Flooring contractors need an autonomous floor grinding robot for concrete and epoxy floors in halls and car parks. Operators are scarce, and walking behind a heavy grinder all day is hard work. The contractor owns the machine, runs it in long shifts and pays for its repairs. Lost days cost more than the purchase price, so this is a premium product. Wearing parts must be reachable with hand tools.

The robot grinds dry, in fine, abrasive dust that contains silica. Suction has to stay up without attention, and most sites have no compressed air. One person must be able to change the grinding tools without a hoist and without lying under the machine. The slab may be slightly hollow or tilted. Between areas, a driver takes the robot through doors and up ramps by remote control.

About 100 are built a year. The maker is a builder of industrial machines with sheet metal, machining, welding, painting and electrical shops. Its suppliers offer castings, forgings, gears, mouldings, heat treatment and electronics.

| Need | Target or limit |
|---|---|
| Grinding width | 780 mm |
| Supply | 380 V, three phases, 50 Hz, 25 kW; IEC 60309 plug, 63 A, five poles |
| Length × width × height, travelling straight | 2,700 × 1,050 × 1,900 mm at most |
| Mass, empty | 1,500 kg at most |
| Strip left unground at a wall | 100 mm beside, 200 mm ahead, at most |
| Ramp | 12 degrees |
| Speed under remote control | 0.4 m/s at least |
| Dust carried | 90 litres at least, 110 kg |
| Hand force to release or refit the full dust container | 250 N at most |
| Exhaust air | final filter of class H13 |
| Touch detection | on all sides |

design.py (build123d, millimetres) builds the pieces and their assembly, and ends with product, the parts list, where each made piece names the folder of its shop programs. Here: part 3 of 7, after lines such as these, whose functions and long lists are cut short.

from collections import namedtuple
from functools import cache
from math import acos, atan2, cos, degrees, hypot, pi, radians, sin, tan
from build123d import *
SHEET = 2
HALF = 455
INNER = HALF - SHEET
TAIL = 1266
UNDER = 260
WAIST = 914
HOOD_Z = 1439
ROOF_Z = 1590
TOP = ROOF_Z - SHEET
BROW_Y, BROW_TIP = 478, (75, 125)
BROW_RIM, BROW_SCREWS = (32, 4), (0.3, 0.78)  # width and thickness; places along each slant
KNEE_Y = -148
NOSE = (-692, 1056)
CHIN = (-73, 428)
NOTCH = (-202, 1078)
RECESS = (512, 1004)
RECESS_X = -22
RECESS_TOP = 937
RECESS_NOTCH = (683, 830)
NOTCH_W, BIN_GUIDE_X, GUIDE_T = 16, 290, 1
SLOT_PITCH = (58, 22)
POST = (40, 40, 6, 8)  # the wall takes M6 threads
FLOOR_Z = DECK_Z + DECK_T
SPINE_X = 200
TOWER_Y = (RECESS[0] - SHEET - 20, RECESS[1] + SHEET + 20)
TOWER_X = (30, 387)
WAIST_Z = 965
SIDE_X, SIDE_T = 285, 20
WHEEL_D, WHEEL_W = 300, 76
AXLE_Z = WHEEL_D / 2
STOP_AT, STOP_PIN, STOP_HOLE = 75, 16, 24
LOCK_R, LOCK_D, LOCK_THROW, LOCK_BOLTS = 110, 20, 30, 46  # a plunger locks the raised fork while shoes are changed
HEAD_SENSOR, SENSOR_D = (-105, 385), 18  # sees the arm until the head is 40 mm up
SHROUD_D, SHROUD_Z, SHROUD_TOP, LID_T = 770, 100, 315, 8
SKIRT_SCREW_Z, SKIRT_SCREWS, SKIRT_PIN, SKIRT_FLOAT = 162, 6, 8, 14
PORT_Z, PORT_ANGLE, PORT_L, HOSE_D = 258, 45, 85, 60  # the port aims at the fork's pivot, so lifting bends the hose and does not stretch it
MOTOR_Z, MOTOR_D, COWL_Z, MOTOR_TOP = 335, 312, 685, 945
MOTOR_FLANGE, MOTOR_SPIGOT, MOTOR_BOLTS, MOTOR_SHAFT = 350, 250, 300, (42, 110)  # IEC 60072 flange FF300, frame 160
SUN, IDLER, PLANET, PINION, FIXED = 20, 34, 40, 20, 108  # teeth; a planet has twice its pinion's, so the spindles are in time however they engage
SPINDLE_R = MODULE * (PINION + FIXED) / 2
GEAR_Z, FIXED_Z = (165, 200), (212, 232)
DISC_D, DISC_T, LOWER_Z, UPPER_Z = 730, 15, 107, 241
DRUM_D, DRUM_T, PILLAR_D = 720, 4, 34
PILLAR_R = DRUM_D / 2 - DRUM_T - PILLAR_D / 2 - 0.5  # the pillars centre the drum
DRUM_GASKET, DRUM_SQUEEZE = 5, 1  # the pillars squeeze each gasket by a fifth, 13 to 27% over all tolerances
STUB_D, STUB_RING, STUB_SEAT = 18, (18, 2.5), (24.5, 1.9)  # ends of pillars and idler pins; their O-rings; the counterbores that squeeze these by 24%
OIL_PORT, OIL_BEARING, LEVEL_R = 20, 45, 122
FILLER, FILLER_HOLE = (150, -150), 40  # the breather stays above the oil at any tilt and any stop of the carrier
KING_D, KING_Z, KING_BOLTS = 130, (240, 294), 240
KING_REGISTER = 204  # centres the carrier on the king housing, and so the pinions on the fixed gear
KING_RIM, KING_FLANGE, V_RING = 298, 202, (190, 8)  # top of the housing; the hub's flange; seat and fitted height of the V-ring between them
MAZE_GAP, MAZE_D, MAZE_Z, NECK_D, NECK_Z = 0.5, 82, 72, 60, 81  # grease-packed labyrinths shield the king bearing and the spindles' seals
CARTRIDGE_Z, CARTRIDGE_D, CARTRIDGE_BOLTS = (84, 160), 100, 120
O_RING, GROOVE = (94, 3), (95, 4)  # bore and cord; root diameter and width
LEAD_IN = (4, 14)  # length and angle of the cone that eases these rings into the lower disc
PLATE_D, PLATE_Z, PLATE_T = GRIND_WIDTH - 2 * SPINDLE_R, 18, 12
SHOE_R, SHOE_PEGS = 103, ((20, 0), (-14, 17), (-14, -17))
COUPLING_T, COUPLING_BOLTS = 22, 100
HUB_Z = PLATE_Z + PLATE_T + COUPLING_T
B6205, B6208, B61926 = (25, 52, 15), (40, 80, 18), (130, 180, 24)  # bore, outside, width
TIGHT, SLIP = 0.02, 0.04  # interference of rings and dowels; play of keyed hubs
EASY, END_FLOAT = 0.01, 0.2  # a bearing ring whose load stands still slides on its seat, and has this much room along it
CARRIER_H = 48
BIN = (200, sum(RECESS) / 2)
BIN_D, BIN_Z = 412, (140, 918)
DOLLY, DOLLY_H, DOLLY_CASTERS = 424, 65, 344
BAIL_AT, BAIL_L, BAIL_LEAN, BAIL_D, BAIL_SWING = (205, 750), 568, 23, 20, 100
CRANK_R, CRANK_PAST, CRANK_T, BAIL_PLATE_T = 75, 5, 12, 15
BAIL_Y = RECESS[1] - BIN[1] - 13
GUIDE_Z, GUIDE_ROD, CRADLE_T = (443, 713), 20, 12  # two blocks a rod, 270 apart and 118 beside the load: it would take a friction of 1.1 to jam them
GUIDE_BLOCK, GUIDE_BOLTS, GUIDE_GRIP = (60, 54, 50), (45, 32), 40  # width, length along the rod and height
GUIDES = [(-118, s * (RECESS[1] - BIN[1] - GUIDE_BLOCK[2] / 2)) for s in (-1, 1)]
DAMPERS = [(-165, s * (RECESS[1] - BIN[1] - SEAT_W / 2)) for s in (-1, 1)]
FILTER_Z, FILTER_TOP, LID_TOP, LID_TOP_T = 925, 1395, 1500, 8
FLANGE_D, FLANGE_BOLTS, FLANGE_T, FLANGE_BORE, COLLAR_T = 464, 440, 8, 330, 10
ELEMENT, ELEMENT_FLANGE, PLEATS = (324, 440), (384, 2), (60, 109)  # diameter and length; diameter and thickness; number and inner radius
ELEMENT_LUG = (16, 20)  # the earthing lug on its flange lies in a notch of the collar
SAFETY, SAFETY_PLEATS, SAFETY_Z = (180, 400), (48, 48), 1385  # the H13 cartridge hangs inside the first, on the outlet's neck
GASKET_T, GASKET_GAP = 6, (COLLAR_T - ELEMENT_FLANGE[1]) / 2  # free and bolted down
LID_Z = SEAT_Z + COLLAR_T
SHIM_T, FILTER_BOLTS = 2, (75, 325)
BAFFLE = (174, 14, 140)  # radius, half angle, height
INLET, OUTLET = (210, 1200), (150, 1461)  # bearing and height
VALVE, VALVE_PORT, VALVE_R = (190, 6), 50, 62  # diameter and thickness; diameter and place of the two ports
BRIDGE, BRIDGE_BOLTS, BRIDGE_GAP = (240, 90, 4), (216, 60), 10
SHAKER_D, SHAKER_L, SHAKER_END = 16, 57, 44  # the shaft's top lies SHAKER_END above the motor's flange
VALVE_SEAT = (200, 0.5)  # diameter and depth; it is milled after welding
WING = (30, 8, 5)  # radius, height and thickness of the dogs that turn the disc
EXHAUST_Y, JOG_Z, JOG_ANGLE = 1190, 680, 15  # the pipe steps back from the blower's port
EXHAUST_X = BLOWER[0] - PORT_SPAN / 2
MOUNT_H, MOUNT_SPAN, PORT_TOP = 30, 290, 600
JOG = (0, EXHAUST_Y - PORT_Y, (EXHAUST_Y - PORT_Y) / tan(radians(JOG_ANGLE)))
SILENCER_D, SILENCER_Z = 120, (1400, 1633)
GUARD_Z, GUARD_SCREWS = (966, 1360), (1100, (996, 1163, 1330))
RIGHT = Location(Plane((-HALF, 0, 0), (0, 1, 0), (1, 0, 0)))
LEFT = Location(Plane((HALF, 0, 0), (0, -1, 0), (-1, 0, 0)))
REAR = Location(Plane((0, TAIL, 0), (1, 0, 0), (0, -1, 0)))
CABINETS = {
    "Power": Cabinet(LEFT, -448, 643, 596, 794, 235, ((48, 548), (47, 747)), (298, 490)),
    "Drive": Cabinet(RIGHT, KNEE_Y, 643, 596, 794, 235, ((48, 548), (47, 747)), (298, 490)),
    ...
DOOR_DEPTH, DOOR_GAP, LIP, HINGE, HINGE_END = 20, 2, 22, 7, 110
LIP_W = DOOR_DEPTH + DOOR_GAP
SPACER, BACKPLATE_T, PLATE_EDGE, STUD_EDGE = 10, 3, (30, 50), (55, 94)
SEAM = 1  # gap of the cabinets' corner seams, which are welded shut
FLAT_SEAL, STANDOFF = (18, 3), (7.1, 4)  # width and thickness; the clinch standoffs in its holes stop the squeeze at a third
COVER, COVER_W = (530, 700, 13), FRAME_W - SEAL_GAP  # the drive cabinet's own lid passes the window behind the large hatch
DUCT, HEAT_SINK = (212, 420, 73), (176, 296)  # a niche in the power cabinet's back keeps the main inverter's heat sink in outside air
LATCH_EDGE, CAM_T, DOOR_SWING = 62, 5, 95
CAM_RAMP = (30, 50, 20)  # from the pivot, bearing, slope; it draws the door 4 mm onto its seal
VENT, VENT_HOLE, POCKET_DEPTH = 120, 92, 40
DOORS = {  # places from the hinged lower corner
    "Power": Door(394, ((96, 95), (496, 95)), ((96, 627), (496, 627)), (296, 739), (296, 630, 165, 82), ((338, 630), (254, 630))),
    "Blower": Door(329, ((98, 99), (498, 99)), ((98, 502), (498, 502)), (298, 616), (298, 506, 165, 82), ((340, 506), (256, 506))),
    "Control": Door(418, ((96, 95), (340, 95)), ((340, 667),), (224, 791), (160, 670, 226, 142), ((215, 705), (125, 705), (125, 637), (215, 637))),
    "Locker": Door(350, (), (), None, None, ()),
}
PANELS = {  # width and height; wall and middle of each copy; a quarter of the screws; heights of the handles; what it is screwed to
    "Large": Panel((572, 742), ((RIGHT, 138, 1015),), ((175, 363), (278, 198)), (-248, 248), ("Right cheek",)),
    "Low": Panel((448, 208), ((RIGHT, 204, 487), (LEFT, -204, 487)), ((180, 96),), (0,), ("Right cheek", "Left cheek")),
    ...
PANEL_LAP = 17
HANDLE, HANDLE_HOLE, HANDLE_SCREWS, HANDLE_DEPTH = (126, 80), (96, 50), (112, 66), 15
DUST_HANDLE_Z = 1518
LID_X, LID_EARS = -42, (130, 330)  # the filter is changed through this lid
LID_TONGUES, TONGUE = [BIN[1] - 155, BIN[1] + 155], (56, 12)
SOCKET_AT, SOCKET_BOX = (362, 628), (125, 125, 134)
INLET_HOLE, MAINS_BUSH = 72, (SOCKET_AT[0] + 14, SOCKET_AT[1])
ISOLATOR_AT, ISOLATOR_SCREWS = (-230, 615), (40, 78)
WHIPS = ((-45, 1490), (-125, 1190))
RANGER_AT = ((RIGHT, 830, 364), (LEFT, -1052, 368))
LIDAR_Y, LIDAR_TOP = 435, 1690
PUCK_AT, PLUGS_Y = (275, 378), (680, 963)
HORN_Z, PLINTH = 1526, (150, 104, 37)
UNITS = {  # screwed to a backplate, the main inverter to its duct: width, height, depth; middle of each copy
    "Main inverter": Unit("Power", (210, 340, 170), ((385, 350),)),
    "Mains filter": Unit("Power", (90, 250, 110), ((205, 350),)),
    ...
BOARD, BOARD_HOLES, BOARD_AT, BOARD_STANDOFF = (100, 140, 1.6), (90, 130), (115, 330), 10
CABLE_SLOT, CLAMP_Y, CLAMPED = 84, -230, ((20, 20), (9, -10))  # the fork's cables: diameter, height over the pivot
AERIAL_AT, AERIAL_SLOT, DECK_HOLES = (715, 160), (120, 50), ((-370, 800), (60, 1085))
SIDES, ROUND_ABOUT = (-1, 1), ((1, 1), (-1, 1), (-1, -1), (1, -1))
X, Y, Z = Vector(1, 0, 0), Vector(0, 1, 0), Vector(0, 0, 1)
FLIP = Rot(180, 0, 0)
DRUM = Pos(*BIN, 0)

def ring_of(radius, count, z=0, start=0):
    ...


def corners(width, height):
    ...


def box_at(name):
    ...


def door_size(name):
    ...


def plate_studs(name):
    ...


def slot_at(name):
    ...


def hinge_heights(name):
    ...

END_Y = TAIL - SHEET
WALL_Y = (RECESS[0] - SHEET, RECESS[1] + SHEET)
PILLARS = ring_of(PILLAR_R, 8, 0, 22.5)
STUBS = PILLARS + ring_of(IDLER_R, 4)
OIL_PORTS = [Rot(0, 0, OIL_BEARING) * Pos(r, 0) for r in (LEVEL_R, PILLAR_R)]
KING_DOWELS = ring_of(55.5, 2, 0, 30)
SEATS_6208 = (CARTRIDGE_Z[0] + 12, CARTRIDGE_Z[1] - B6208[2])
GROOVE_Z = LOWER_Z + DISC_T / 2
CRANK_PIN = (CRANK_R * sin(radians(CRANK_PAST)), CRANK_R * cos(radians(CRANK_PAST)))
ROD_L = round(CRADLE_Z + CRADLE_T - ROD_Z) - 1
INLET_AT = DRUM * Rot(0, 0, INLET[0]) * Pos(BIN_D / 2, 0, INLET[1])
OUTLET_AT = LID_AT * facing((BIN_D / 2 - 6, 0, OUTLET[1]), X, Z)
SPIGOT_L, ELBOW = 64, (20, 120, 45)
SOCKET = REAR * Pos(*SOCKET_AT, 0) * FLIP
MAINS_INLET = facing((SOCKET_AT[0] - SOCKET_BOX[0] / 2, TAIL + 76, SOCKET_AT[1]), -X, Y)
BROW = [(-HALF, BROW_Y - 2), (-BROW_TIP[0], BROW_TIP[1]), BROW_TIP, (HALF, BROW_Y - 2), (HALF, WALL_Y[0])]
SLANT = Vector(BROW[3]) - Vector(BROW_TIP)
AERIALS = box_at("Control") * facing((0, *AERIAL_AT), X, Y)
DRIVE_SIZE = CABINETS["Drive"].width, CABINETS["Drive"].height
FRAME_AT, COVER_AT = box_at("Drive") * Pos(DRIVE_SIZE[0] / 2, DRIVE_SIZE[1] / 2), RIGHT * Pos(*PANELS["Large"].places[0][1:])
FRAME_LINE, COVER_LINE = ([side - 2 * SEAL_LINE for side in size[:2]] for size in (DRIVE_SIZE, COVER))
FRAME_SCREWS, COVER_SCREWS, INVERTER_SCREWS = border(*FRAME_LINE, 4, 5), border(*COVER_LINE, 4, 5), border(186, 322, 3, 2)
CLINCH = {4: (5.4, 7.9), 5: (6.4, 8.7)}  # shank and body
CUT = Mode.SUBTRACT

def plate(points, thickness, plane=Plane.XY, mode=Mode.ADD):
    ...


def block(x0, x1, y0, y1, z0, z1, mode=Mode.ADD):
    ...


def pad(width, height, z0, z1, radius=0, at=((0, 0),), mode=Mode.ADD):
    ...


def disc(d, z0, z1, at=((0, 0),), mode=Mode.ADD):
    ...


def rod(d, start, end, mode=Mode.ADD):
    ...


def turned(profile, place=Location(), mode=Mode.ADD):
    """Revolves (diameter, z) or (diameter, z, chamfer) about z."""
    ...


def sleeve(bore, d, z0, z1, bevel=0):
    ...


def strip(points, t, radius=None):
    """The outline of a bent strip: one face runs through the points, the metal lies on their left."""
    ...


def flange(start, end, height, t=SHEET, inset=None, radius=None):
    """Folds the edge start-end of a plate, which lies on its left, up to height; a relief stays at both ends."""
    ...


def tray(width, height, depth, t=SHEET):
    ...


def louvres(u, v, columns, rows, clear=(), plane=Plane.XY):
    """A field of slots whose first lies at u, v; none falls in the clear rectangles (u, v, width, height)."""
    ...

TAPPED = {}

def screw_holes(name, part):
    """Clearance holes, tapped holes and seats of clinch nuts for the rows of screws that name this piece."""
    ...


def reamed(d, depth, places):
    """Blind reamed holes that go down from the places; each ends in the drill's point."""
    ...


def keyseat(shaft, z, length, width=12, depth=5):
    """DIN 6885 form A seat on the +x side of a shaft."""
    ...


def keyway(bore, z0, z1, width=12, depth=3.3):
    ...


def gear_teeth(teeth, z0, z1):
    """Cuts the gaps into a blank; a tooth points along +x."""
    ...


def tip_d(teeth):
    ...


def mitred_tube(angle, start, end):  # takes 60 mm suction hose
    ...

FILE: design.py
def make_king_hub():  # its flange roofs the upper bearing, dips into the housing and carries the V-ring
    seat, top, shield, ledge, back = KING_D + TIGHT, SHROUD_TOP, B61926[1] - 2 * MAZE_GAP, KING_RIM + 1, KING_RIM + V_RING[1]
    with BuildPart() as hub:
        turned([(92, FIXED_Z[1] + 0.2, 1), (seat, FIXED_Z[1] + 0.2, 1), (seat, KING_Z[1]), (144, KING_Z[1]), (144, KING_Z[1] + 1), (shield, KING_Z[1] + 1, 0.5), (shield, ledge),
                (V_RING[0], ledge, 0.5), (V_RING[0], back), (KING_FLANGE, back, 0.5), (KING_FLANGE, top, 1), (110, top), (110, top + 5, 1), (92, top + 5, 1)])
        screw_holes("King hub", hub.part)
        reamed(8 - TIGHT, 15, [at * Pos(0, 0, FIXED_Z[1] + 0.2) * FLIP for at in KING_DOWELS])
    return hub.part


def make_king_housing():  # bedded on the upper disc in flange sealant
    (low, high), seat, width, face, rim = KING_Z, B61926[1] - TIGHT, B61926[2], UPPER_Z + DISC_T, KING_BOLTS + 24
    with BuildPart() as housing:
        turned([(seat, low, 1), (KING_REGISTER - SLIP, low, 1), (KING_REGISTER - SLIP, face), (rim, face, 1), (rim, face + 12, 1), (210, face + 12), (210, KING_RIM, 1), (seat, KING_RIM, 1),
                (seat, high - width), (168, high - width), (168, low + width), (seat, low + width)])
        screw_holes("King housing", housing.part)
    return housing.part


def make_king_spacer():
    with BuildPart() as spacer:
        sleeve(KING_D + 0.5, 144, 0, KING_Z[1] - KING_Z[0] - 2 * B61926[2], 0.5)
    return spacer.part


def make_king_collar():
    with BuildPart() as collar:
        sleeve(KING_D + 0.5, 144, 0, KING_Z[0] - FIXED_Z[1], 0.5)
    return collar.part


def make_fixed_gear():  # set true by its teeth on the king hub; the dowels' holes are then reamed through both
    t = FIXED_Z[1] - FIXED_Z[0]
    with BuildPart() as gear:
        disc(tip_d(FIXED), 0, t)
        disc(92, 0, t, mode=CUT)
        disc(90, 0, t, ring_of(140, 6, 0, 30), CUT)
        disc(8.03, 0, t, [Rot(0, 0, -180 / FIXED) * at for at in KING_DOWELS], CUT)
        screw_holes("Fixed gear", gear.part)
        gear_teeth(FIXED, 0, t)
    return gear.part


def make_sun_gear():
    bore, low, high = MOTOR_SHAFT[0] + SLIP, GEAR_Z[0] - 2, GEAR_Z[1] + 2
    with BuildPart() as sun:
        turned([(bore, low, 1), (tip_d(SUN), low, 2), (tip_d(SUN), high), (66, high), (66, MOTOR_Z, 1), (bore, MOTOR_Z, 1)])
        keyway(MOTOR_SHAFT[0], low, MOTOR_Z)
        gear_teeth(SUN, low, high)
    return sun.part


def make_idler_gear():
    (low, high), seat, width = GEAR_Z, B6205[1] - TIGHT, B6205[2]
    with BuildPart() as idler:
        turned([(seat, low, 1), (tip_d(IDLER), low), (tip_d(IDLER), high, 2), (seat, high, 1), (seat, high - width), (46, high - width), (46, low + width), (seat, low + width)])
        gear_teeth(IDLER, low, high)
    return idler.part


def make_idler_pin():
    face, seat, top, stub = LOWER_Z + DISC_T, B6205[0] - EASY, GEAR_Z[1] + END_FLOAT, STUB_D - SLIP / 2
    with BuildPart() as pin:
        turned([(0, LOWER_Z + 1), (stub, LOWER_Z + 1, 1), (stub, face), (50, face, 1), (50, GEAR_Z[0] - 8, 1), (32, GEAR_Z[0] - 8), (32, GEAR_Z[0]), (seat, GEAR_Z[0]), (seat, top, 1), (0, top)])
        screw_holes("Idler pin", pin.part)
    return pin.part


def make_idler_washer():
    with BuildPart() as washer:
        disc(32, 0, 4)
        screw_holes("Idler washer", washer.part)
    return washer.part


def make_spindle():
    seat, shoulder, top = B6208[0] + 0.01, GEAR_Z[1] + 2, FIXED_Z[1] + 3
    with BuildPart() as spindle:
        turned([(0, HUB_Z + 1), (seat, HUB_Z + 1, 1), (seat, shoulder), (56, shoulder), (56, FIXED_Z[0] - 3), (tip_d(PINION), FIXED_Z[0] - 3), (tip_d(PINION), top, 2), (0, top)])
        keyseat(B6208[0], HUB_Z + 22, 28)
        keyseat(B6208[0], sum(GEAR_Z) / 2, 28)
        screw_holes("Spindle", spindle.part)
        gear_teeth(PINION, FIXED_Z[0] - 3, top)
    return spindle.part


def make_spindle_gear():
    (low, high), bore = GEAR_Z, B6208[0] + SLIP
    with BuildPart() as gear:
        turned([(bore, CARTRIDGE_Z[1], 1), (52, CARTRIDGE_Z[1]), (52, low), (tip_d(PLANET), low), (tip_d(PLANET), high), (60, high), (60, high + 2), (bore, high + 2, 1)])
        keyway(B6208[0], CARTRIDGE_Z[1], high + 2)
        gear_teeth(PLANET, low, high)
    return gear.part


def make_spindle_spacer():
    with BuildPart() as spacer:
        sleeve(B6208[0] + 0.5, 50, 0, SEATS_6208[1] - SEATS_6208[0] - B6208[2], 0.5)
    return spacer.part


def make_cartridge():
    (low, high), seat, spigot, (root, width) = CARTRIDGE_Z, B6208[1] + 2 * EASY, CARTRIDGE_D - 0.08, GROOVE
    lower, upper = SEATS_6208[0] + B6208[2], SEATS_6208[1] - END_FLOAT
    with BuildPart() as cartridge:
        turned([(MAZE_D, MAZE_Z, 0.5), (CARTRIDGE_D, MAZE_Z, 1), (CARTRIDGE_D, LOWER_Z - 12), (142, LOWER_Z - 12, 1), (142, LOWER_Z, 1), (spigot, LOWER_Z), (spigot, high, 1), (seat, high, 1),
                (seat, upper), (71, upper), (71, lower), (seat, lower), (seat, low), (MAZE_D, low - 2)])
        turned([(root, GROOVE_Z - width / 2), (CARTRIDGE_D, GROOVE_Z - width / 2), (CARTRIDGE_D, GROOVE_Z + width / 2), (root, GROOVE_Z + width / 2)], mode=CUT)
        screw_holes("Cartridge", cartridge.part)
    return cartridge.part


def make_drive_hub():  # its flange flings the grit off, its collar runs in the cartridge's nose, and the seal on its hardened, ground neck
    bore, top, face, collar = B6208[0] + SLIP, SEATS_6208[0], MAZE_Z - 1, MAZE_D - 2 * MAZE_GAP
    with BuildPart() as hub:
        turned([(bore, HUB_Z, 1), (134, HUB_Z, 1), (134, face, 1), (collar, face), (collar, NECK_Z, 0.5), (NECK_D, NECK_Z), (NECK_D, top, 2), (bore, top, 1)])
        keyway(B6208[0], HUB_Z, top)
        reamed(25, 9, [at * FLIP for at in ring_of(COUPLING_BOLTS / 2, 3, HUB_Z)])
        screw_holes("Drive hub", hub.part)
    return hub.part


def make_tool_plate():
    with BuildPart() as tool:
        disc(PLATE_D, 0, PLATE_T)
        disc(30, 0, PLATE_T, mode=CUT)
        disc(30, 0, PLATE_T, ring_of(COUPLING_BOLTS / 2, 3, 0, 60), CUT)
        pad(36, 12, 0, PLATE_T, 4, ring_of(100, 3, 0, 60), CUT)
        disc(20.03, 0, PLATE_T, ring_of(SHOE_R, 3), CUT)
        disc(8.2, 0, PLATE_T, [at * Pos(*peg) for at in ring_of(SHOE_R, 3) for peg in SHOE_PEGS], CUT)
        screw_holes("Tool plate", tool.part)
    return tool.part


def make_lower_disc():
    mouth = CARTRIDGE_D + 2 * LEAD_IN[0] * tan(radians(LEAD_IN[1]))
    with BuildPart() as floor:
        disc(DISC_D, 0, DISC_T)
        for at in ring_of(SPINDLE_R, 4):
            turned([(0, 0), (mouth, 0), (CARTRIDGE_D, LEAD_IN[0]), (CARTRIDGE_D, DISC_T), (0, DISC_T)], at, CUT)
        disc(STUB_D, 0, DISC_T, STUBS, CUT)
        disc(STUB_SEAT[0], DISC_T - STUB_SEAT[1], DISC_T, STUBS, CUT)
        disc(OIL_PORT, 0, DISC_T, OIL_PORTS, CUT)
        screw_holes("Lower disc", floor.part)
        TAPPED["Lower disc"] += [(OIL_PORT, at * FLIP, DISC_T, None) for at in OIL_PORTS]
    return floor.part


def make_upper_disc():
    with BuildPart() as lid:
        disc(DISC_D, 0, DISC_T)
        disc(KING_REGISTER, 0, DISC_T, mode=CUT)
        disc(STUB_D, 0, DISC_T, PILLARS, CUT)
        disc(STUB_SEAT[0], 0, STUB_SEAT[1], PILLARS, CUT)
        disc(16, 0, DISC_T, [FILLER], CUT)
        screw_holes("Upper disc", lid.part)
        TAPPED["Upper disc"].append((16, Pos(*FILLER, DISC_T), DISC_T, None))
    return lid.part


def make_carrier_drum():  # faced on both edges and clamped between two gaskets, so that nothing is welded to the bored discs
    with BuildPart() as drum:
        sleeve(DRUM_D - 2 * DRUM_T, DRUM_D, LOWER_Z + DISC_T + DRUM_GASKET - DRUM_SQUEEZE, UPPER_Z - DRUM_GASKET + DRUM_SQUEEZE)
    return drum.part


def make_carrier_gasket():  # its notches centre it on the pillars
    with BuildPart() as gasket:
        sleeve(2 * PILLAR_R + OIL_PORT + 1, DISC_D - 2, 0, DRUM_GASKET)
        disc(PILLAR_D + 0.4, 0, DRUM_GASKET, PILLARS, CUT)
    return gasket.part


def make_pillar():
    face, top, stub = LOWER_Z + DISC_T, UPPER_Z + DISC_T - 1, STUB_D - SLIP
    with BuildPart() as pillar:
        turned([(0, LOWER_Z + 1), (stub, LOWER_Z + 1, 1), (stub, face), (PILLAR_D, face, 0.5), (PILLAR_D, UPPER_Z, 0.5), (stub, UPPER_Z), (stub, top, 1), (0, top)])
        screw_holes("Pillar", pillar.part)
    return pillar.part


# ================================================================ dust unit
def make_dolly():
    half, cut = DOLLY / 2, 24
    rim = [(a * x, b * y) for a, b in ROUND_ABOUT for x, y in [(half, half - cut), (half - cut, half)][:: a * b]]
    with BuildPart() as dolly:
        plate(rim, 3)
        for k in (1, 3, 5, 7):
            flange(rim[k], rim[(k + 1) % 8], DOLLY_H, 3, inset=3)
        screw_holes("Dolly", dolly.part)
    return dolly.part


def make_bin_shell():
    with BuildPart() as shell:
        sleeve(BIN_D - 3, BIN_D, BIN_Z[0] + 3, BIN_Z[1])
    return shell.part


def make_bin_rim():
    with BuildPart() as rim:
        sleeve(BIN_D, BIN_D + 10, BIN_Z[1] - 30, BIN_Z[1])
    return rim.part


def make_bin_ear():
    with BuildPart() as ear:
        plate([(-60, -BIN_D / 2 - 14, 6), (60, -BIN_D / 2 - 14, 6), (60, -170), (-60, -170)], 6)
        disc(BIN_D, 0, 6, mode=CUT)
    return ear.part


def make_cradle():
    y, r, edge, back, seat = DAMPERS[1][1], BIN_D / 2 + 2, BIN_D / 2 + 14, RECESS_X + 2 - BIN[0], 1.7
    side = [(back, y + 13, 10), (GUIDES[1][0] + 24, y + 13, 8), (GUIDES[1][0] + 24, edge, 4), (100, edge, 3), (100, r + 5), (70, r)]
    with BuildPart() as cradle:
        plate([(a, -b, *rest) for a, b, *rest in side] + [(seat, -r), (seat, r)] + side[::-1], CRADLE_T)
        disc(2 * r, 0, CRADLE_T, [(seat, 0)], CUT)
        disc(GUIDE_ROD, 0, CRADLE_T, GUIDES, CUT)
        disc(8, 0, CRADLE_T, DAMPERS, CUT)
        TAPPED["Cradle"] = [(8, Pos(*p, CRADLE_T), CRADLE_T, None) for p in DAMPERS]
    return cradle.part


def make_cradle_rod():  # bright bar h9
    with BuildPart() as bar:
        turned([(0, 0), (GUIDE_ROD, 0, 1), (GUIDE_ROD, ROD_L, 1), (0, ROD_L)])
    return bar.part


def bow(points, d, radius, wall=0):
    with BuildPart() as bent:
        with BuildLine() as path:
            FilletPolyline(*points, radius=radius)
        with BuildSketch(Plane(points[0], z_dir=Vector(points[1]) - Vector(points[0]))):
            Circle(d / 2)
            Circle(d / 2 - wall, mode=CUT) if wall else None
        sweep(path=path.wire())
    return bent.part


BIN_HANDLE = [tuple((Rot(0, 0, s * 22) * Pos(BIN_D / 2 + out, 0)).position) for s, out in ((-1, 0), (-1, 42), (1, 42), (1, 0))], 10, 15
DOLLY_HANDLE = [(0, -90, 0), (32, -90, 0), (32, 90, 0), (0, 90, 0)], 10, 15
BAIL_TUBE = [(-BAIL_Y, -80, 0), (-BAIL_Y, -BAIL_L, 0), (BAIL_Y, -BAIL_L, 0), (BAIL_Y, -80, 0)], BAIL_D, 70, 3
INLET_ELBOW = [(-6, 0, 0), (ELBOW[0] + ELBOW[1], 0, 0), (ELBOW[0] + ELBOW[1], 0, -ELBOW[1] - ELBOW[2])], HOSE_D, ELBOW[1], 2
EXHAUST_PIPE = [(0, 0, 0), (0, 0, JOG_Z - PORT_TOP), (0, JOG[1], JOG_Z - PORT_TOP + JOG[2]), (0, JOG[1], SILENCER_Z[0] - PORT_TOP)], HOSE_D, ELBOW[1], 2


def make_bin_handle():
    return bow(*BIN_HANDLE)


def make_dolly_handle():
    return bow(*DOLLY_HANDLE)


def make_bail_tube():
    return bow(*BAIL_TUBE)


def make_inlet_elbow():
    return bow(*INLET_ELBOW)


def make_bail_crank():
    tail, nose = Vector(sin(radians(BAIL_LEAN)), -cos(radians(BAIL_LEAN))), Vector(*CRANK_PIN).normalized()
    with BuildPart() as crank:
        plate([(x, y, radius) for (x, y, *_), radius in zip(strip([tuple(p)[:2] for p in (tail * 80 + Z.cross(tail) * 15, (Z.cross(tail) - Z.cross(nose)) * (15 / (1 - tail.dot(nose))), nose * (CRANK_R + 15) - Z.cross(nose) * 15)], 30), (0, 10, 13, 13, 40, 0))], CRANK_T)
        disc(12 - TIGHT, 0, CRANK_T, [CRANK_PIN], CUT)
        disc(10, 0, CRANK_T, mode=CUT)
        TAPPED["Bail crank"] = [(10, Pos(0, 0, CRANK_T), CRANK_T, None)]
    return crank.part


def make_filter_base():
    half, x0, x1 = RECESS[1] - BIN[1] - SHIM_T, RECESS_X - SHEET - BIN[0], 230
    with BuildPart() as base:
        block(x0, x1, -half, half, 0, 4)
        flange((x0, -half), (x1, -half), WAIST_Z - FILTER_Z + 18, 4, inset=0)
        flange((x1, half), (x0, half), WAIST_Z - FILTER_Z + 18, 4, inset=0)
        disc(BIN_D - 32, 0, 4, mode=CUT)
        screw_holes("Filter base", base.part)
    return base.part


def make_bin_gasket():
    with BuildPart() as gasket:
        sleeve(BIN_D - 22, BIN_D + 28, 0, 10)
    return gasket.part


def make_filter_shell():
    with BuildPart() as shell:
        sleeve(BIN_D - 4, BIN_D, FILTER_Z + 4, FILTER_TOP)
        disc(HOSE_D + 0.2, -10, 5, [DRUM.inverse() * INLET_AT * Rot(0, 90, 0)], CUT)
    return shell.part


def make_inlet_baffle():  # keeps the grit off the cartridge
    radius, angle, height = BAFFLE
    ends = [(r * cos(radians(angle)), r * sin(radians(angle))) for r in (BIN_D / 2 - 2, radius / cos(radians(angle)))]
    with BuildPart() as baffle:
        plate(strip([*ends, *[(x, -y) for x, y in ends[::-1]]], 3), height)
    return baffle.part


def flange_ring(name, bore, t, d=FLANGE_D):
    with BuildPart() as ring:
        sleeve(bore, d, 0, t)
        screw_holes(name, ring.part)
    return ring.part


def make_tube_sheet():
    return flange_ring("Tube sheet", FLANGE_BORE, FLANGE_T, BIN_D)


def make_filter_collar():  # centres the cartridge, and sets how far its gaskets are squeezed
    play = 0.8
    with BuildPart() as collar:
        sleeve(ELEMENT_FLANGE[0] + play, FLANGE_D, 0, COLLAR_T)
        pad(*[side + play for side in ELEMENT_LUG], 0, COLLAR_T, 1, [(ELEMENT_FLANGE[0] / 2, 0)], CUT)
        screw_holes("Filter collar", collar.part)
    return collar.part


def make_filter_gasket():  # one on each side of the cartridge's flange, which the lid presses all round
    return flange_ring("Filter gasket", FLANGE_BORE, GASKET_T, ELEMENT_FLANGE[0])


def make_lid_ring():
    return flange_ring("Lid ring", FLANGE_BORE, FLANGE_T)


def make_lid_shell():
    with BuildPart() as shell:
        sleeve(BIN_D - 4, BIN_D, LID_Z + FLANGE_T, LID_TOP)
        disc(HOSE_D + 0.2, -5, 12, [DRUM.inverse() * OUTLET_AT], CUT)
    return shell.part


def make_lid_top():
    with BuildPart() as top:
        disc(BIN_D, 0, LID_TOP_T)
        disc(VALVE_SEAT[0], LID_TOP_T - VALVE_SEAT[1], LID_TOP_T, mode=CUT)
        disc(VALVE_PORT, 0, LID_TOP_T, ring_of(VALVE_R, 2, 0, OUTLET[0] + 90), CUT)
        screw_holes("Lid top", top.part)
    return top.part


HOSE_SPIGOT, FILTER_NECK = (6 - BIN_D / 2, SPIGOT_L), (0, OUTLET[1] - SAFETY_Z)


def make_hose_spigot():
    return mitred_tube(45, *HOSE_SPIGOT)


def make_filter_neck():
    return mitred_tube(45, *FILTER_NECK)


def make_shaker_bridge():
    with BuildPart() as bridge:
        pad(*BRIDGE[:2], 0, BRIDGE[2], 10)
        disc(SHAKER_D + 8, 0, BRIDGE[2], mode=CUT)
        screw_holes("Shaker bridge", bridge.part)
    return bridge.part


def make_shaker_shaft():
    with BuildPart() as shaft:
        disc(SHAKER_D - SLIP, SHAKER_END - SHAKER_L, SHAKER_END)
        keyseat(SHAKER_D, SHAKER_END / 2, 25, 5, 3)
        screw_holes("Shaker shaft", shaft.part)
    return shaft.part


def make_shaker_wing():
    with BuildPart() as wing:
        block((SHAKER_D - SLIP) / 2, WING[0], 0, WING[1], 0, WING[2])
    return wing.part


def make_shaker_disc():  # floats on its dogs; the vacuum holds it on the lid, and it parks with the ports shut
    d, t = VALVE
    with BuildPart() as valve:
        sleeve(SHAKER_D + 12, d, 0, t)
        pad(2 * WING[0] + 0.2, WING[2] + 0.2, 0, t, mode=CUT)
        disc(VALVE_PORT, 0, t, ring_of(VALVE_R, 2, 0, OUTLET[0]), CUT)
    return valve.part


def make_exhaust_pipe():
    return bow(*EXHAUST_PIPE)


def make_silencer_stay():
    with BuildPart() as stay:
        plate([(45, -22), (150, -22, 8), (150, 22, 8), (45, 22)], SHEET)
        disc(SILENCER_D, 0, SHEET, mode=CUT)
        screw_holes("Silencer stay", stay.part)
    return stay.part


# ================================================================ covers
def hatch_windows(*names, wall):
    for name in names:
        width, height = PANELS[name].size
        pad(width - 2 * PANEL_LAP, height - 2 * PANEL_LAP, -1, SHEET + 1, 6, [(u, v) for at, u, v in PANELS[name].places if at is wall], CUT)


UNDER_HOOD = [(p[0], p[1] + HOOD_Z) for p in strip([(BROW_Y, 0), (KNEE_Y, 0), (NOSE[0], NOSE[1] - HOOD_Z)], SHEET)[3:]]
CHEEK_NOSE, CHEEK_KNEE = UNDER_HOOD[:2]


def cheek(s, back):
    """The front of a side panel, with the arch over the wheel; s turns it for the left side."""
    plate([(s * y, *rest) for y, *rest in (CHEEK_KNEE, (*CHEEK_NOSE, 6), CHIN, (CHIN[0], UNDER + 50), (0, UNDER + 50), (0, UNDER), *back)], SHEET)
    disc(WHEEL_D + 24, 0, SHEET, [(0, AXLE_Z)], CUT)
    knee, nose = Vector(s * CHEEK_KNEE[0], CHEEK_KNEE[1]), Vector(s * CHEEK_NOSE[0], CHEEK_NOSE[1])
    flange(*[knee + (nose - knee) * f for f in (0.04, 0.96)][::s], 28, inset=SHEET)


def make_right_cheek():
    end, top = BROW_Y - 1, HOOD_Z - SHEET
    with BuildPart() as side:
        cheek(1, [(end, UNDER), (end, top)])
        flange((end - 10, top), (KNEE_Y + 20, top), 21, inset=SHEET)
        hatch_windows("Large", "Low", wall=RIGHT)
        screw_holes("Right cheek", side.part)
    return side.part


def make_left_cheek():
    box, end, top, (low, high) = CABINETS["Power"], WALL_Y[0], HOOD_Z - SHEET, RECESS_NOTCH
    with BuildPart() as side:
        cheek(-1, [(end, UNDER), (end, top)])
        block(box.u - 1, box.u + box.width + 1, box.v - 1, HOOD_Z, 0, SHEET, CUT)
        block(-end, NOTCH_W - end, low, high, 0, SHEET, CUT)
        flange((-end, top), (-end, high), 21, inset=0)
        flange((-end, low), (-end, FLOOR_Z + 10), 21, inset=SHEET)
        hatch_windows("Low", wall=LEFT)
        screw_holes("Left cheek", side.part)
    return side.part


def make_right_skirt():
    box = CABINETS["Locker"]
    edge, (wall, u, v) = box.u + box.width + 1, RANGER_AT[0]
    with BuildPart() as side:
        plate([(BROW_Y, UNDER), (TAIL, UNDER), (TAIL, WAIST), (edge, WAIST), (edge, FLOOR_Z), (BROW_Y, FLOOR_Z)], SHEET)
        block(END_Y, TAIL, UNDER, UNDER + CARRIER_H, 0, SHEET, CUT)
        flange((END_Y, WAIST), (NOTCH[1], WAIST), HALF + NOTCH[0] - 1, inset=SHEET)
        rod(HOSE_D + 6, (EXHAUST_Y, WAIST - 5, HALF + EXHAUST_X), (EXHAUST_Y, WAIST + 1, HALF + EXHAUST_X), CUT)
        hatch_windows("Blower", wall=RIGHT)
        louvres(834, 340, 7, 9, [(u, v, 60, 70)])
        disc(22.2, 0, SHEET, [(u, v)], CUT)
        screw_holes("Right skirt", side.part)
    return side.part


def make_left_tail_panel():
    start, (low, high), box = WALL_Y[1], RECESS_NOTCH, CABINETS["Control"]
    with BuildPart() as side:
        block(-TAIL, -start, UNDER, TOP, 0, SHEET)
        block(-start - NOTCH_W, -start, low, high, 0, SHEET, CUT)
        block(-TAIL, -END_Y, UNDER, UNDER + CARRIER_H, 0, SHEET, CUT)
        flange((-start, FLOOR_Z + 10), (-start, low), 21, inset=SHEET)
        flange((-start, high), (-start, TOP - 40), 21, inset=SHEET)
        flange((-start - 50, TOP), (20 - TAIL, TOP), 17.5, inset=SHEET)
        flange((-TAIL, TOP), (-TAIL, box.v - 1), HALF - box.u - box.width - 1, inset=SHEET)
        hatch_windows("Tail", wall=LEFT)
        disc(22.2, 0, SHEET, [RANGER_AT[1][1:]], CUT)
        screw_holes("Left tail panel", side.part)
    return side.part


def make_tail_panel():
    box, hatch = CABINETS["Control"], PANELS["Rear"]
    clear = [(*hatch.places[0][1:], hatch.size[0] + 10, hatch.size[1] + 10), (*SOCKET_AT, 150, 180), (*ISOLATOR_AT, 85, 105), (230, 830, 510, 230)]
    with BuildPart() as back:
        plate([(-INNER, UNDER), (INNER, UNDER), (INNER, box.v - 1), (box.u - 1, box.v - 1), (box.u - 1, TOP), (NOTCH[0], TOP), (NOTCH[0], WAIST), (-INNER, WAIST)], SHEET)
        flange((INNER, FLOOR_Z + 10), (INNER, box.v - 10), 28, inset=SHEET)
        flange((-INNER, WAIST - 10), (-INNER, FLOOR_Z + 10), 28, inset=SHEET)
        flange((NOTCH[0], TOP), (NOTCH[0], WAIST + 2), TAIL - NOTCH[1], inset=SHEET)
        flange((box.u - 10, TOP), (NOTCH[0] + 10, TOP), 28, inset=SHEET)
        hatch_windows("Rear", wall=REAR)
        louvres(-406, 345, 15, 24, clear)
        disc(70, 0, SHEET, [MAINS_BUSH], CUT)
        pad(46, 60, 0, SHEET, 4, [ISOLATOR_AT], CUT)
        disc(16.2, 0, SHEET, WHIPS, CUT)
        screw_holes("Tail panel", back.part)
    return back.part


def make_dust_panel():
    with BuildPart() as panel:
        block(-RECESS[1], -RECESS[0], RECESS_TOP, HOOD_Z, 0, SHEET)
        pad(TONGUE[0] + 4, 2 * TONGUE[1], 0, SHEET, 4, [(-y, HOOD_Z) for y in LID_TONGUES], CUT)
        screw_holes("Dust panel", panel.part)
    return panel.part


def make_lid_panel():
    top = Plane(LEFT.inverse() * Pos(0, 0, TOP))
    with BuildPart() as panel:
        block(-RECESS[1], -RECESS[0], HOOD_Z + 2, ROOF_Z, 0, SHEET)
        pad(TONGUE[0], 2 * TONGUE[1], 0, SHEET, 2, [(-y, HOOD_Z + 2) for y in LID_TONGUES])
        flange((-RECESS[0], ROOF_Z), (-RECESS[1], ROOF_Z), HALF - LID_X, inset=0)
        for x in LID_EARS:
            plate([(x + a * 20, y, 6) for a, y in zip((1, -1, -1, 1), [TOWER_Y[1] + 12] * 2 + [TOWER_Y[0] - 12] * 2)], SHEET, top)
        disc(30.2, 0, SHEET, [top.location * Pos(0, y) for y in PLUGS_Y], CUT)
        pad(*HANDLE_HOLE, 0, SHEET, 4, [(-BIN[1], DUST_HANDLE_Z)], CUT)
        screw_holes("Lid panel", panel.part)
    return panel.part


def hatch(name, slots=None):
    panel = PANELS[name]
    with BuildPart() as cover:
        pad(*panel.size, 0, SHEET, 3)
        pad(*HANDLE_HOLE, 0, SHEET, 4, [(0, v) for v in panel.handles], CUT)
        if slots:
            louvres(-(slots[0] - 1) * SLOT_PITCH[0] / 2, -(slots[1] - 1) * SLOT_PITCH[1] / 2, *slots, [(0, 0, HANDLE[0] + 4, HANDLE[1] + 4)])
        screw_holes(f"{name} hatch", cover.part)
    return cover.part


def make_large_hatch():
    return hatch("Large")


def make_low_hatch():
    return hatch("Low")


def make_blower_hatch():
    return hatch("Blower", (6, 13))


def make_tail_hatch():
    return hatch("Tail")


def make_rear_hatch():
    return hatch("Rear", (4, 10))


def make_hood():
    top, nose = [(BROW_Y - 2, 0), (KNEE_Y, 0)], Vector(NOSE[0], NOSE[1] - HOOD_Z)
    short, hem = nose + (Vector(top[1]) - nose).normalized() * 8, nose + (Vector(CHIN) - Vector(NOSE)).normalized() * 15
    with BuildPart() as hood:
        plate(strip([*top, tuple(short)[:2]], SHEET), 2 * HALF, Plane.YZ.offset(-HALF))
        plate(strip([*top, tuple(nose)[:2], tuple(hem)[:2]], SHEET), 2 * INNER - 2, Plane.YZ.offset(1 - INNER))
        pad(POST[0] + 6, POST[1] + 6, -SHEET, 0, 3, [(x, TOWER_Y[0]) for x in (-SPINE_X, TOWER_X[1])], CUT)
        screw_holes("Hood", hood.part)
    return hood.part


def make_brow():
    with BuildPart() as brow:
        plate(strip(BROW, SHEET), TOP - HOOD_Z)
        rod(66, (0, BROW_TIP[1] - 1, HORN_Z - HOOD_Z), (0, BROW_TIP[1] + 5, HORN_Z - HOOD_Z), CUT)
        screw_holes("Brow", brow.part)
    return brow.part


def make_brow_rim():
    x, y, z = Vector(BROW_TIP) + SLANT * 0.86
    inside = [p[:2] for p in strip([(-x, y), *BROW[1:3], (x, y)], SHEET)[:3:-1]]
    with BuildPart() as rim:
        plate(strip(inside, BROW_RIM[0], 2), BROW_RIM[1])
        screw_holes("Brow rim", rim.part)
    return rim.part


def make_roof():
    with BuildPart() as roof:
        plate([*BROW[:4], (HALF, TAIL, 3), (NOTCH[0], TAIL, 3), (*NOTCH, 3), (-HALF, NOTCH[1], 3)], SHEET)
        disc(16.2, 0, SHEET, [(s * PUCK_AT[0], PUCK_AT[1]) for s in SIDES], CUT)
        disc(30.2, 0, SHEET, [(0, LIDAR_Y)], CUT)
        block(LID_X - 1, HALF, RECESS[0] - 1, RECESS[1] + 1, 0, SHEET, CUT)
        pad(42, TOWER_Y[1] - TOWER_Y[0] + 26, 0, SHEET, 7, [(x, BIN[1]) for x in LID_EARS], CUT)
        screw_holes("Roof", roof.part)
    return roof.part


def make_plinth():
    with BuildPart() as plinth:
        tray(*PLINTH)
    return plinth.part


def make_exhaust_guard():
    with BuildPart() as guard:
        plate(strip([(NOTCH[0], TAIL - 36), (NOTCH[0], TAIL), (-HALF, TAIL), (-HALF, NOTCH[1] + 2)], SHEET), GUARD_Z[1] - GUARD_Z[0])
        louvres(1143, 32, 2, 16, plane=Plane(RIGHT))
        louvres(-386, 32, 3, 16, plane=Plane(REAR))
        screw_holes("Exhaust guard", guard.part)
    return guard.part


def make_guard_angle():
    with BuildPart() as angle:
        plate(strip([(-INNER, NOTCH[1] + 40), (-INNER, NOTCH[1]), (52 - INNER, NOTCH[1])], SHEET), GUARD_Z[1] - GUARD_Z[0])
        screw_holes("Guard angle", angle.part)
    return angle.part


def make_lidar_bracket():
    top = LIDAR_TOP - 3 - ROOF_Z
    with BuildPart() as bracket:
        pad(150, 150, 0, 3, 10)
        block(-23, 23, 52, 76, 0, 3, CUT)
        plate(strip([(50, 0), (68, 0), (68, top), (38, top)], 3), 40, Plane.YZ.offset(-20))
        disc(30, 0, 3, mode=CUT)
        screw_holes("Lidar bracket", bracket.part)
    return bracket.part


def make_lidar_cap():
    with BuildPart() as cap:
        disc(108, 0, 3)
    return cap.part


def make_socket_box():
    a, b = SOCKET_BOX[0] / 2, SOCKET_BOX[1] / 2
    with BuildPart() as box:
        pad(2 * a, 2 * b, SHEET, SOCKET_BOX[2] - SHEET, 7)
        pad(2 * a - 10, 2 * b - 10, SHEET, SOCKET_BOX[2] - SHEET, 2, mode=CUT)
        disc(INLET_HOLE, -6, 1, [SOCKET.inverse() * MAINS_INLET], CUT)
        screw_holes("Socket box", box.part)
    return box.part

def make_socket_flange():
    with BuildPart() as base:
        pad(SOCKET_BOX[0] + 10, SOCKET_BOX[1] + 34, 0, SHEET, 5)
        pad(SOCKET_BOX[0] - 16, SOCKET_BOX[1] - 16, 0, SHEET, 5, mode=CUT)
        screw_holes("Socket flange", base.part)
    return base.part


def make_socket_lid():
    with BuildPart() as lid:
        pad(*SOCKET_BOX[:2], 0, SHEET, 7)
    return lid.part


# ================================================================ cabinets and doors
def cable_slot(length, width, at):
    plate([(a * (length + 3.2) / 2, b * (width + 3.2) / 2, 21.6) for a, b in ROUND_ABOUT], SHEET, Plane(at), CUT)


def cabinet_shell(name, piece):
    box = CABINETS[name]
    rim = [(LIP, LIP_W), (0, LIP_W), (0, box.depth), (box.width, box.depth), (box.width, LIP_W), (box.width - LIP, LIP_W)]
    with BuildPart() as shell:
        plate(strip(rim[::-1], SHEET), box.height - 2 * SHEET, Plane.XZ.offset(SHEET - box.height))
        if name == "Control":
            cable_slot(*AERIAL_SLOT, box_at(name).inverse() * AERIALS)
        if name == "Power":
            pad(*DUCT[:2], box.depth - SHEET, box.depth, 2, UNITS["Main inverter"].places, CUT)
        screw_holes(piece, shell.part)
    return shell.part


def cabinet_end(name, piece, top):
    box = CABINETS[name]
    s, v = (-1, box.height) if top else (1, 0)
    section = [(v + s * LIP, LIP_W), (v, LIP_W), (v, LIP_W + 6)][::-s]
    with BuildPart() as end:
        block(0, box.width, v, v + s * SHEET, LIP_W, box.depth)
        block(LIP, box.width - LIP, v, v + s * SHEET, LIP_W, LIP_W + 5, CUT)
        plate(strip(section, SHEET), box.width - 2 * (LIP + SEAM), Plane.YZ.offset(LIP + SEAM))
        if box.slot and not top:
            cable_slot(box.slot[1], CABLE_SLOT, box_at(name).inverse() * slot_at(name))
        screw_holes(piece, end.part)
    return end.part


def backplate(name):
    box = CABINETS[name]
    with BuildPart() as board:
        pad(box.width - 2 * PLATE_EDGE[0], box.height - 2 * PLATE_EDGE[1], 0, BACKPLATE_T, 5, [(box.width / 2, box.height / 2)])
        disc(8, 0, BACKPLATE_T, plate_studs(name), CUT)
        if name == "Control":
            disc(4.2, 0, BACKPLATE_T, [(BOARD_AT[0] + a, BOARD_AT[1] + b) for a, b in corners(*BOARD_HOLES)], CUT)
        if name == "Power":
            pad(DUCT[0] + 14, DUCT[1] + 14, 0, BACKPLATE_T, 5, UNITS["Main inverter"].places, CUT)
        screw_holes(f"{name} backplate", board.part)
    return board.part


def door(name):
    (width, height), fit = door_size(name), DOORS[name]
    rim = [(0, 0), (width, 0), (width, height), (0, height)]
    with BuildPart() as leaf:
        block(0, width, 0, height, 0, SHEET)
        for a, b in zip(rim, rim[1:] + rim[:1]):
            flange(a, b, DOOR_DEPTH)
        for v in hinge_heights(name):
            block(0, 5, v - 42, v + 26, 0, DOOR_DEPTH, CUT)
        pad(22.2, 106, 0, SHEET, 3, [(width - LATCH_EDGE, fit.latch)], CUT)
        if fit.light:
            pad(VENT_HOLE + 0.2, VENT_HOLE + 0.2, 0, SHEET, 3, fit.fans + fit.outlets, CUT)
            pad(110.2, 10.2, 0, SHEET, 2, [fit.light], CUT)
            pad(*fit.pocket[2:], 0, SHEET, 2, [fit.pocket[:2]], CUT)
    return leaf.part


def channel(width, height, depth):
    """The floor and two walls of a box with that clear opening; two plates close its ends, and all seams are welded tight."""
    y = height / 2 + SHEET
    plate(strip([(-y, depth), (-y, 0), (y, 0), (y, depth)], SHEET), width, Plane.YZ.offset(-width / 2))


def channel_end(height, depth):
    y = height / 2 + SHEET
    with BuildPart() as end:
        plate([(-y, depth), (-y, 0, 2 * SHEET), (y, 0, 2 * SHEET), (y, depth)], SHEET)
    return end.part


def pocket(name):
    u, v, width, height = DOORS[name].pocket
    with BuildPart() as box:
        channel(width, height, POCKET_DEPTH)
        disc(22.4, 0, SHEET, [(a - u, v - b) for a, b in DOORS[name].buttons], CUT)  # 22 mm panel holes, EN 60947-5-1
    return box.part


def flat_seal(line, screws):
    with BuildPart() as seal:
        pad(*[side + FLAT_SEAL[0] for side in line], 0, FLAT_SEAL[1], 8)
        pad(*[side - FLAT_SEAL[0] for side in line], 0, FLAT_SEAL[1], 2, mode=CUT)
        disc(STANDOFF[0] + 0.4, 0, FLAT_SEAL[1], screws, CUT)
    return seal.part


def make_cabinet_seal():
    return flat_seal(FRAME_LINE, FRAME_SCREWS)


def make_cover_seal():
    return flat_seal(COVER_LINE, COVER_SCREWS)


def make_inverter_seal():
    return flat_seal([side + FLAT_SEAL[0] + gap for side, gap in zip(HEAT_SINK, (2, 8))], INVERTER_SCREWS)


def make_drive_frame():
    with BuildPart() as frame:
        pad(*[side - 4 * SHEET for side in DRIVE_SIZE], 0, SHEET, 6)
        pad(*[side - FLAT_SEAL[0] - 2 for side in COVER_LINE], 0, SHEET, 4, [FRAME_AT.inverse() * COVER_AT], CUT)
        screw_holes("Drive frame", frame.part)
    return frame.part


def make_drive_cover():  # its rim is folded outward, for stiffness
    with BuildPart() as cover:
        tray(*COVER)
        screw_holes("Drive cover", cover.part)
    return cover.part


def make_inverter_duct():
    with BuildPart() as duct:
        channel(*DUCT)
        pad(HEAT_SINK[0] + 2, HEAT_SINK[1] + 2, 0, SHEET, 2, mode=CUT)
        screw_holes("Inverter duct", duct.part)
    return duct.part


def make_duct_side():
    return channel_end(*DUCT[1:])


def make_drive_cabinet_shell():
    return cabinet_shell("Drive", "Drive cabinet shell")


def make_drive_cabinet_top():
    return cabinet_end("Drive", "Drive cabinet top", top=True)


def make_drive_cabinet_floor():
    return cabinet_end("Drive", "Drive cabinet floor", top=False)


def make_front_cabinet_shell():
    return cabinet_shell("Power", "Front cabinet shell")


def make_front_cabinet_top():
    return cabinet_end("Power", "Front cabinet top", top=True)


def make_front_cabinet_floor():
    return cabinet_end("Power", "Front cabinet floor", top=False)


def make_blower_cabinet_shell():
    return cabinet_shell("Blower", "Blower cabinet shell")


def make_blower_cabinet_top():
    return cabinet_end("Blower", "Blower cabinet top", top=True)


def make_blower_cabinet_floor():
    return cabinet_end("Blower", "Blower cabinet floor", top=False)


def make_control_cabinet_shell():
    return cabinet_shell("Control", "Control cabinet shell")


def make_control_cabinet_top():
    return cabinet_end("Control", "Control cabinet top", top=True)


def make_control_cabinet_floor():
    return cabinet_end("Control", "Control cabinet floor", top=False)


def make_locker_cabinet_shell():
    return cabinet_shell("Locker", "Locker cabinet shell")


def make_locker_cabinet_top():
    return cabinet_end("Locker", "Locker cabinet top", top=True)


def make_locker_cabinet_floor():
    return cabinet_end("Locker", "Locker cabinet floor", top=False)


def make_power_backplate():
    return backplate("Power")


def make_drive_backplate():
    return backplate("Drive")


def make_blower_backplate():
    return backplate("Blower")


def make_control_backplate():
    return backplate("Control")


def make_power_door():
    return door("Power")


def make_blower_door():
    return door("Blower")


def make_control_door():
    return door("Control")


def make_locker_door():
    return door("Locker")


def make_button_pocket():
    return pocket("Power")


def make_control_pocket():
    return pocket("Control")


def make_button_pocket_end():
    return channel_end(DOORS["Power"].pocket[3], POCKET_DEPTH)


def make_control_pocket_end():
    return channel_end(DOORS["Control"].pocket[3], POCKET_DEPTH)


def make_latch_cam():
    with BuildPart() as cam:
        plate([(-12, -12, 8), (LATCH_EDGE - 8, -12, 8), (LATCH_EDGE - 8, 12, 8), (-12, 12, 8)], CAM_T)
        pad(8.3, 8.3, 0, CAM_T, mode=CUT)
        split(bisect_by=Plane(Rot(0, 0, CAM_RAMP[1]) * Pos(CAM_RAMP[0], 0) * Rot(0, -CAM_RAMP[2], 0)))
    return cam.part


def make_io_board():
    with BuildPart() as board:
        pad(*BOARD[:2], 0, BOARD[2])
        disc(3.2, 0, BOARD[2], corners(*BOARD_HOLES), CUT)
    return board.part


# ================================================================ bought parts
def hexagon(flats, z0, z1, mode=Mode.ADD):
    with BuildSketch(Plane.XY.offset(z0)) as sketch:
        RegularPolygon(flats / 2, 6, major_radius=False)
    extrude(sketch.sketch, z1 - z0, mode=mode)


def make_screw(kind, d, length):
    flats, hex_h = {6: (10, 4), 8: (13, 5.3), 10: (16, 6.4), 12: (18, 7.5), 16: (24, 10)}.get(d, (0, 0))
    key = {3: 2, 4: 2.5, 5: 3, 6: 4, 8: 5, 10: 6, 12: 10}.get(d)
    with BuildPart() as screw:
        shank = [(0, -length), (d, -length, 0.12 * min(d, 5))]
        if kind == "Hex":
            turned(shank + [(d, 0), (0, 0)])
            hexagon(flats, 0, hex_h)
        elif kind == "Cap":
            head = {5: 8.5, 6: 10, 8: 13, 10: 16, 12: 18}[d]
            turned(shank + [(d, 0), (head, 0), (head, d, 0.08 * d), (0, d)])
            hexagon({5: 4, 6: 5, 8: 6, 10: 8, 12: 10}[d], 0.45 * d, d, CUT)
        elif kind == "Button":
            head, high = {3: 5.7, 4: 7.6, 5: 9.5, 6: 10.5, 8: 14, 10: 17.5}[d], 0.55 * d
            turned(shank + [(d, 0), (head, 0), (head, 0.2 * high), (0.8 * head, 0.68 * high), (0.48 * head, high), (0, high)])
            hexagon(key, 0.4 * high, high, CUT)
        else:
            turned(shank + [(d, -0.62 * d), (2.24 * d, 0), (0, 0)])
            hexagon(key, -0.4 * d, 0, CUT)
    return screw.part


def plain_ring(bore, d, height):
    with BuildPart() as ring:
        sleeve(bore, d, 0, height)
    return ring.part


def dowel(d, length):
    with BuildPart() as pin:
        turned([(0, 0), (d, 0, 0.1 * d), (d, length, 0.1 * d), (0, length)])
    return pin.part


def make_stop_dowel():  # its thread takes a puller, so that the gimbal comes apart
    with BuildPart() as pin:
        add(dowel(STOP_PIN, 50))
        disc(8, 34, 50, mode=CUT)
        TAPPED["Stop dowel"] = [(8, Pos(0, 0, 50), 16, None)]
    return pin.part


def make_skirt_screw():
    with BuildPart() as screw:
        turned([(0, -9), (6, -9, 0.6), (6, 0), (SKIRT_PIN - 0.04, 0), (SKIRT_PIN - 0.04, 4), (13, 4), (13, 7.1, 0.6), (0, 7.1)])
        pad(1.6, 14, 5.5, 7.1, mode=CUT)
    return screw.part


def feather_key(length, width=12, height=8):
    with BuildPart() as key:
        with BuildSketch(Plane((0, 0, 0), Z, X)):
            SlotOverall(length, width)
        extrude(amount=height)
    return key.part


def shoulder_screw(d, shoulder, thread, length):
    with BuildPart() as screw:
        turned([(0, -length), (thread, -length, 0.6), (thread, 0), (d - 0.04, 0), (d - 0.04, shoulder), (d + 6, shoulder), (d + 6, shoulder + 0.7 * d, 0.6), (0, shoulder + 0.7 * d)])
        hexagon(d / 2, shoulder + 0.3 * d, shoulder + d, CUT)
    return screw.part


def inner_ring(size):
    bore, d, width = size
    land, (a, b) = bore + 0.32 * (d - bore), (width / 3 - 0.1, 2 * width / 3 + 0.1)
    with BuildPart() as ring:
        turned([(bore, 0, 1), (land, 0), (land, a), (land - 3, a), (land - 3, b), (land, b), (land, width), (bore, width, 1)])
    return ring.part


def outer_ring(size):  # the balls and the seals are one ring with it
    bore, d, width = size
    seal, land = bore + 0.32 * (d - bore) + 0.6, d - 0.3 * (d - bore)
    with BuildPart() as ring:
        turned([(seal, 1), (land, 1), (land, 0), (d, 0, 1), (d, width, 1), (land, width), (land, width - 1), (seal, width - 1),
                (seal, 2 * width / 3), (seal - 3, 2 * width / 3), (seal - 3, width / 3), (seal, width / 3)])
    return ring.part


def clinch_nut(d):
    shank, body = CLINCH[d]
    with BuildPart() as nut:
        turned([(d, -0.9), (shank, -0.9), (shank, 0), (body, 0), (body, 2), (d, 2)])
    return nut.part


def make_pin_nut():
    with BuildPart() as nut:
        hexagon(18, 0, 10.8)
        disc(16.5, 10.8, 14.4)
        disc(12, 0, 14.4, mode=CUT)
    return nut.part


def make_plate_nut():
    with BuildPart() as nut:
        hexagon(10, 0, 5.2)
        disc(9, 5.2, 7)
        disc(6, 0, 7, mode=CUT)
    return nut.part


def make_plate_spacer():
    with BuildPart() as stud:
        turned([(0, -BACKPLATE_T - SPACER), (14, -BACKPLATE_T - SPACER), (14, -BACKPLATE_T), (6, -BACKPLATE_T), (6, 11, 0.6), (0, 11)])
    return stud.part


def make_filter_shim():
    with BuildPart() as shim:
        pad(30, 30, -SHIM_T, 0, 3)
        pad(7, 30, -SHIM_T, 0, 3, [(0, 11)], CUT)
    return shim.part


def o_ring(bore, cord):  # drawn free
    with BuildPart() as ring:
        Torus((bore + cord) / 2, cord / 2)
    return ring.part


def make_king_seal():  # drawn as it sits, stretched by a tenth onto the hub; its lip presses on the housing's rim
    seat, height = V_RING
    with BuildPart() as ring:
        turned([(seat - 0.2, 2.5), (seat + 12, -0.2), (seat + 13, 0.6), (seat + 4, 3), (seat + 10, 3.5), (seat + 9, height), (seat - 0.2, height)])
    return ring.part


def make_oil_plug():
    with BuildPart() as plug:
        turned([(0, -14), (OIL_PORT, -14, 0.6), (OIL_PORT, 0), (26, 0), (26, 5, 0.6), (0, 5)])
        hexagon(10, -3, 5, CUT)
    return plug.part


def make_breather_plug():
    with BuildPart() as plug:
        turned([(0, -12), (16, -12, 0.6), (16, 0), (22, 0), (22, 2), (18, 2), (18, 18, 2), (0, 18)])
        hexagon(22, 2, 10)
    return plug.part


def make_lock_case():
    with BuildPart() as case:
        pad(LOCK_BOLTS + 22, 34, 0, 10, 8)
        disc(30, 10, 60)
        disc(LOCK_D + 0.1, 0, 60, mode=CUT)
        disc(LOCK_D + 4.2, 8, 12.4 + LOCK_THROW, mode=CUT)
        screw_holes("Lock case", case.part)
    return case.part


def make_lock_pin():
    knob, collar = 60.2 + LOCK_THROW, 8.2 + LOCK_THROW
    with BuildPart() as pin:
        turned([(0, 1 - SIDE_T), (LOCK_D, 1 - SIDE_T, 2), (LOCK_D, knob), (36, knob, 3), (36, knob + 18, 4), (0, knob + 18)])
        disc(LOCK_D + 4, collar, collar + 4)
    return pin.part


def make_head_sensor():
    with BuildPart() as sensor:
        turned([(0, -SIDE_T - 2), (SENSOR_D, -SIDE_T - 2, 0.6), (SENSOR_D, 28), (12, 28), (12, 35), (0, 35)])
        hexagon(24, 0, 4)
    return sensor.part


def linear_block(name):  # housing, liner and wipers are drawn as one
    width, length, height = GUIDE_BLOCK
    with BuildPart() as guide:
        pad(width, length, 0, height)
        rod(GUIDE_ROD + 0.1, (0, -length / 2, height / 2), (0, length / 2, height / 2), CUT)
        disc(11, GUIDE_GRIP, height, corners(*GUIDE_BOLTS), CUT)
        screw_holes(name, guide.part)
    return guide.part
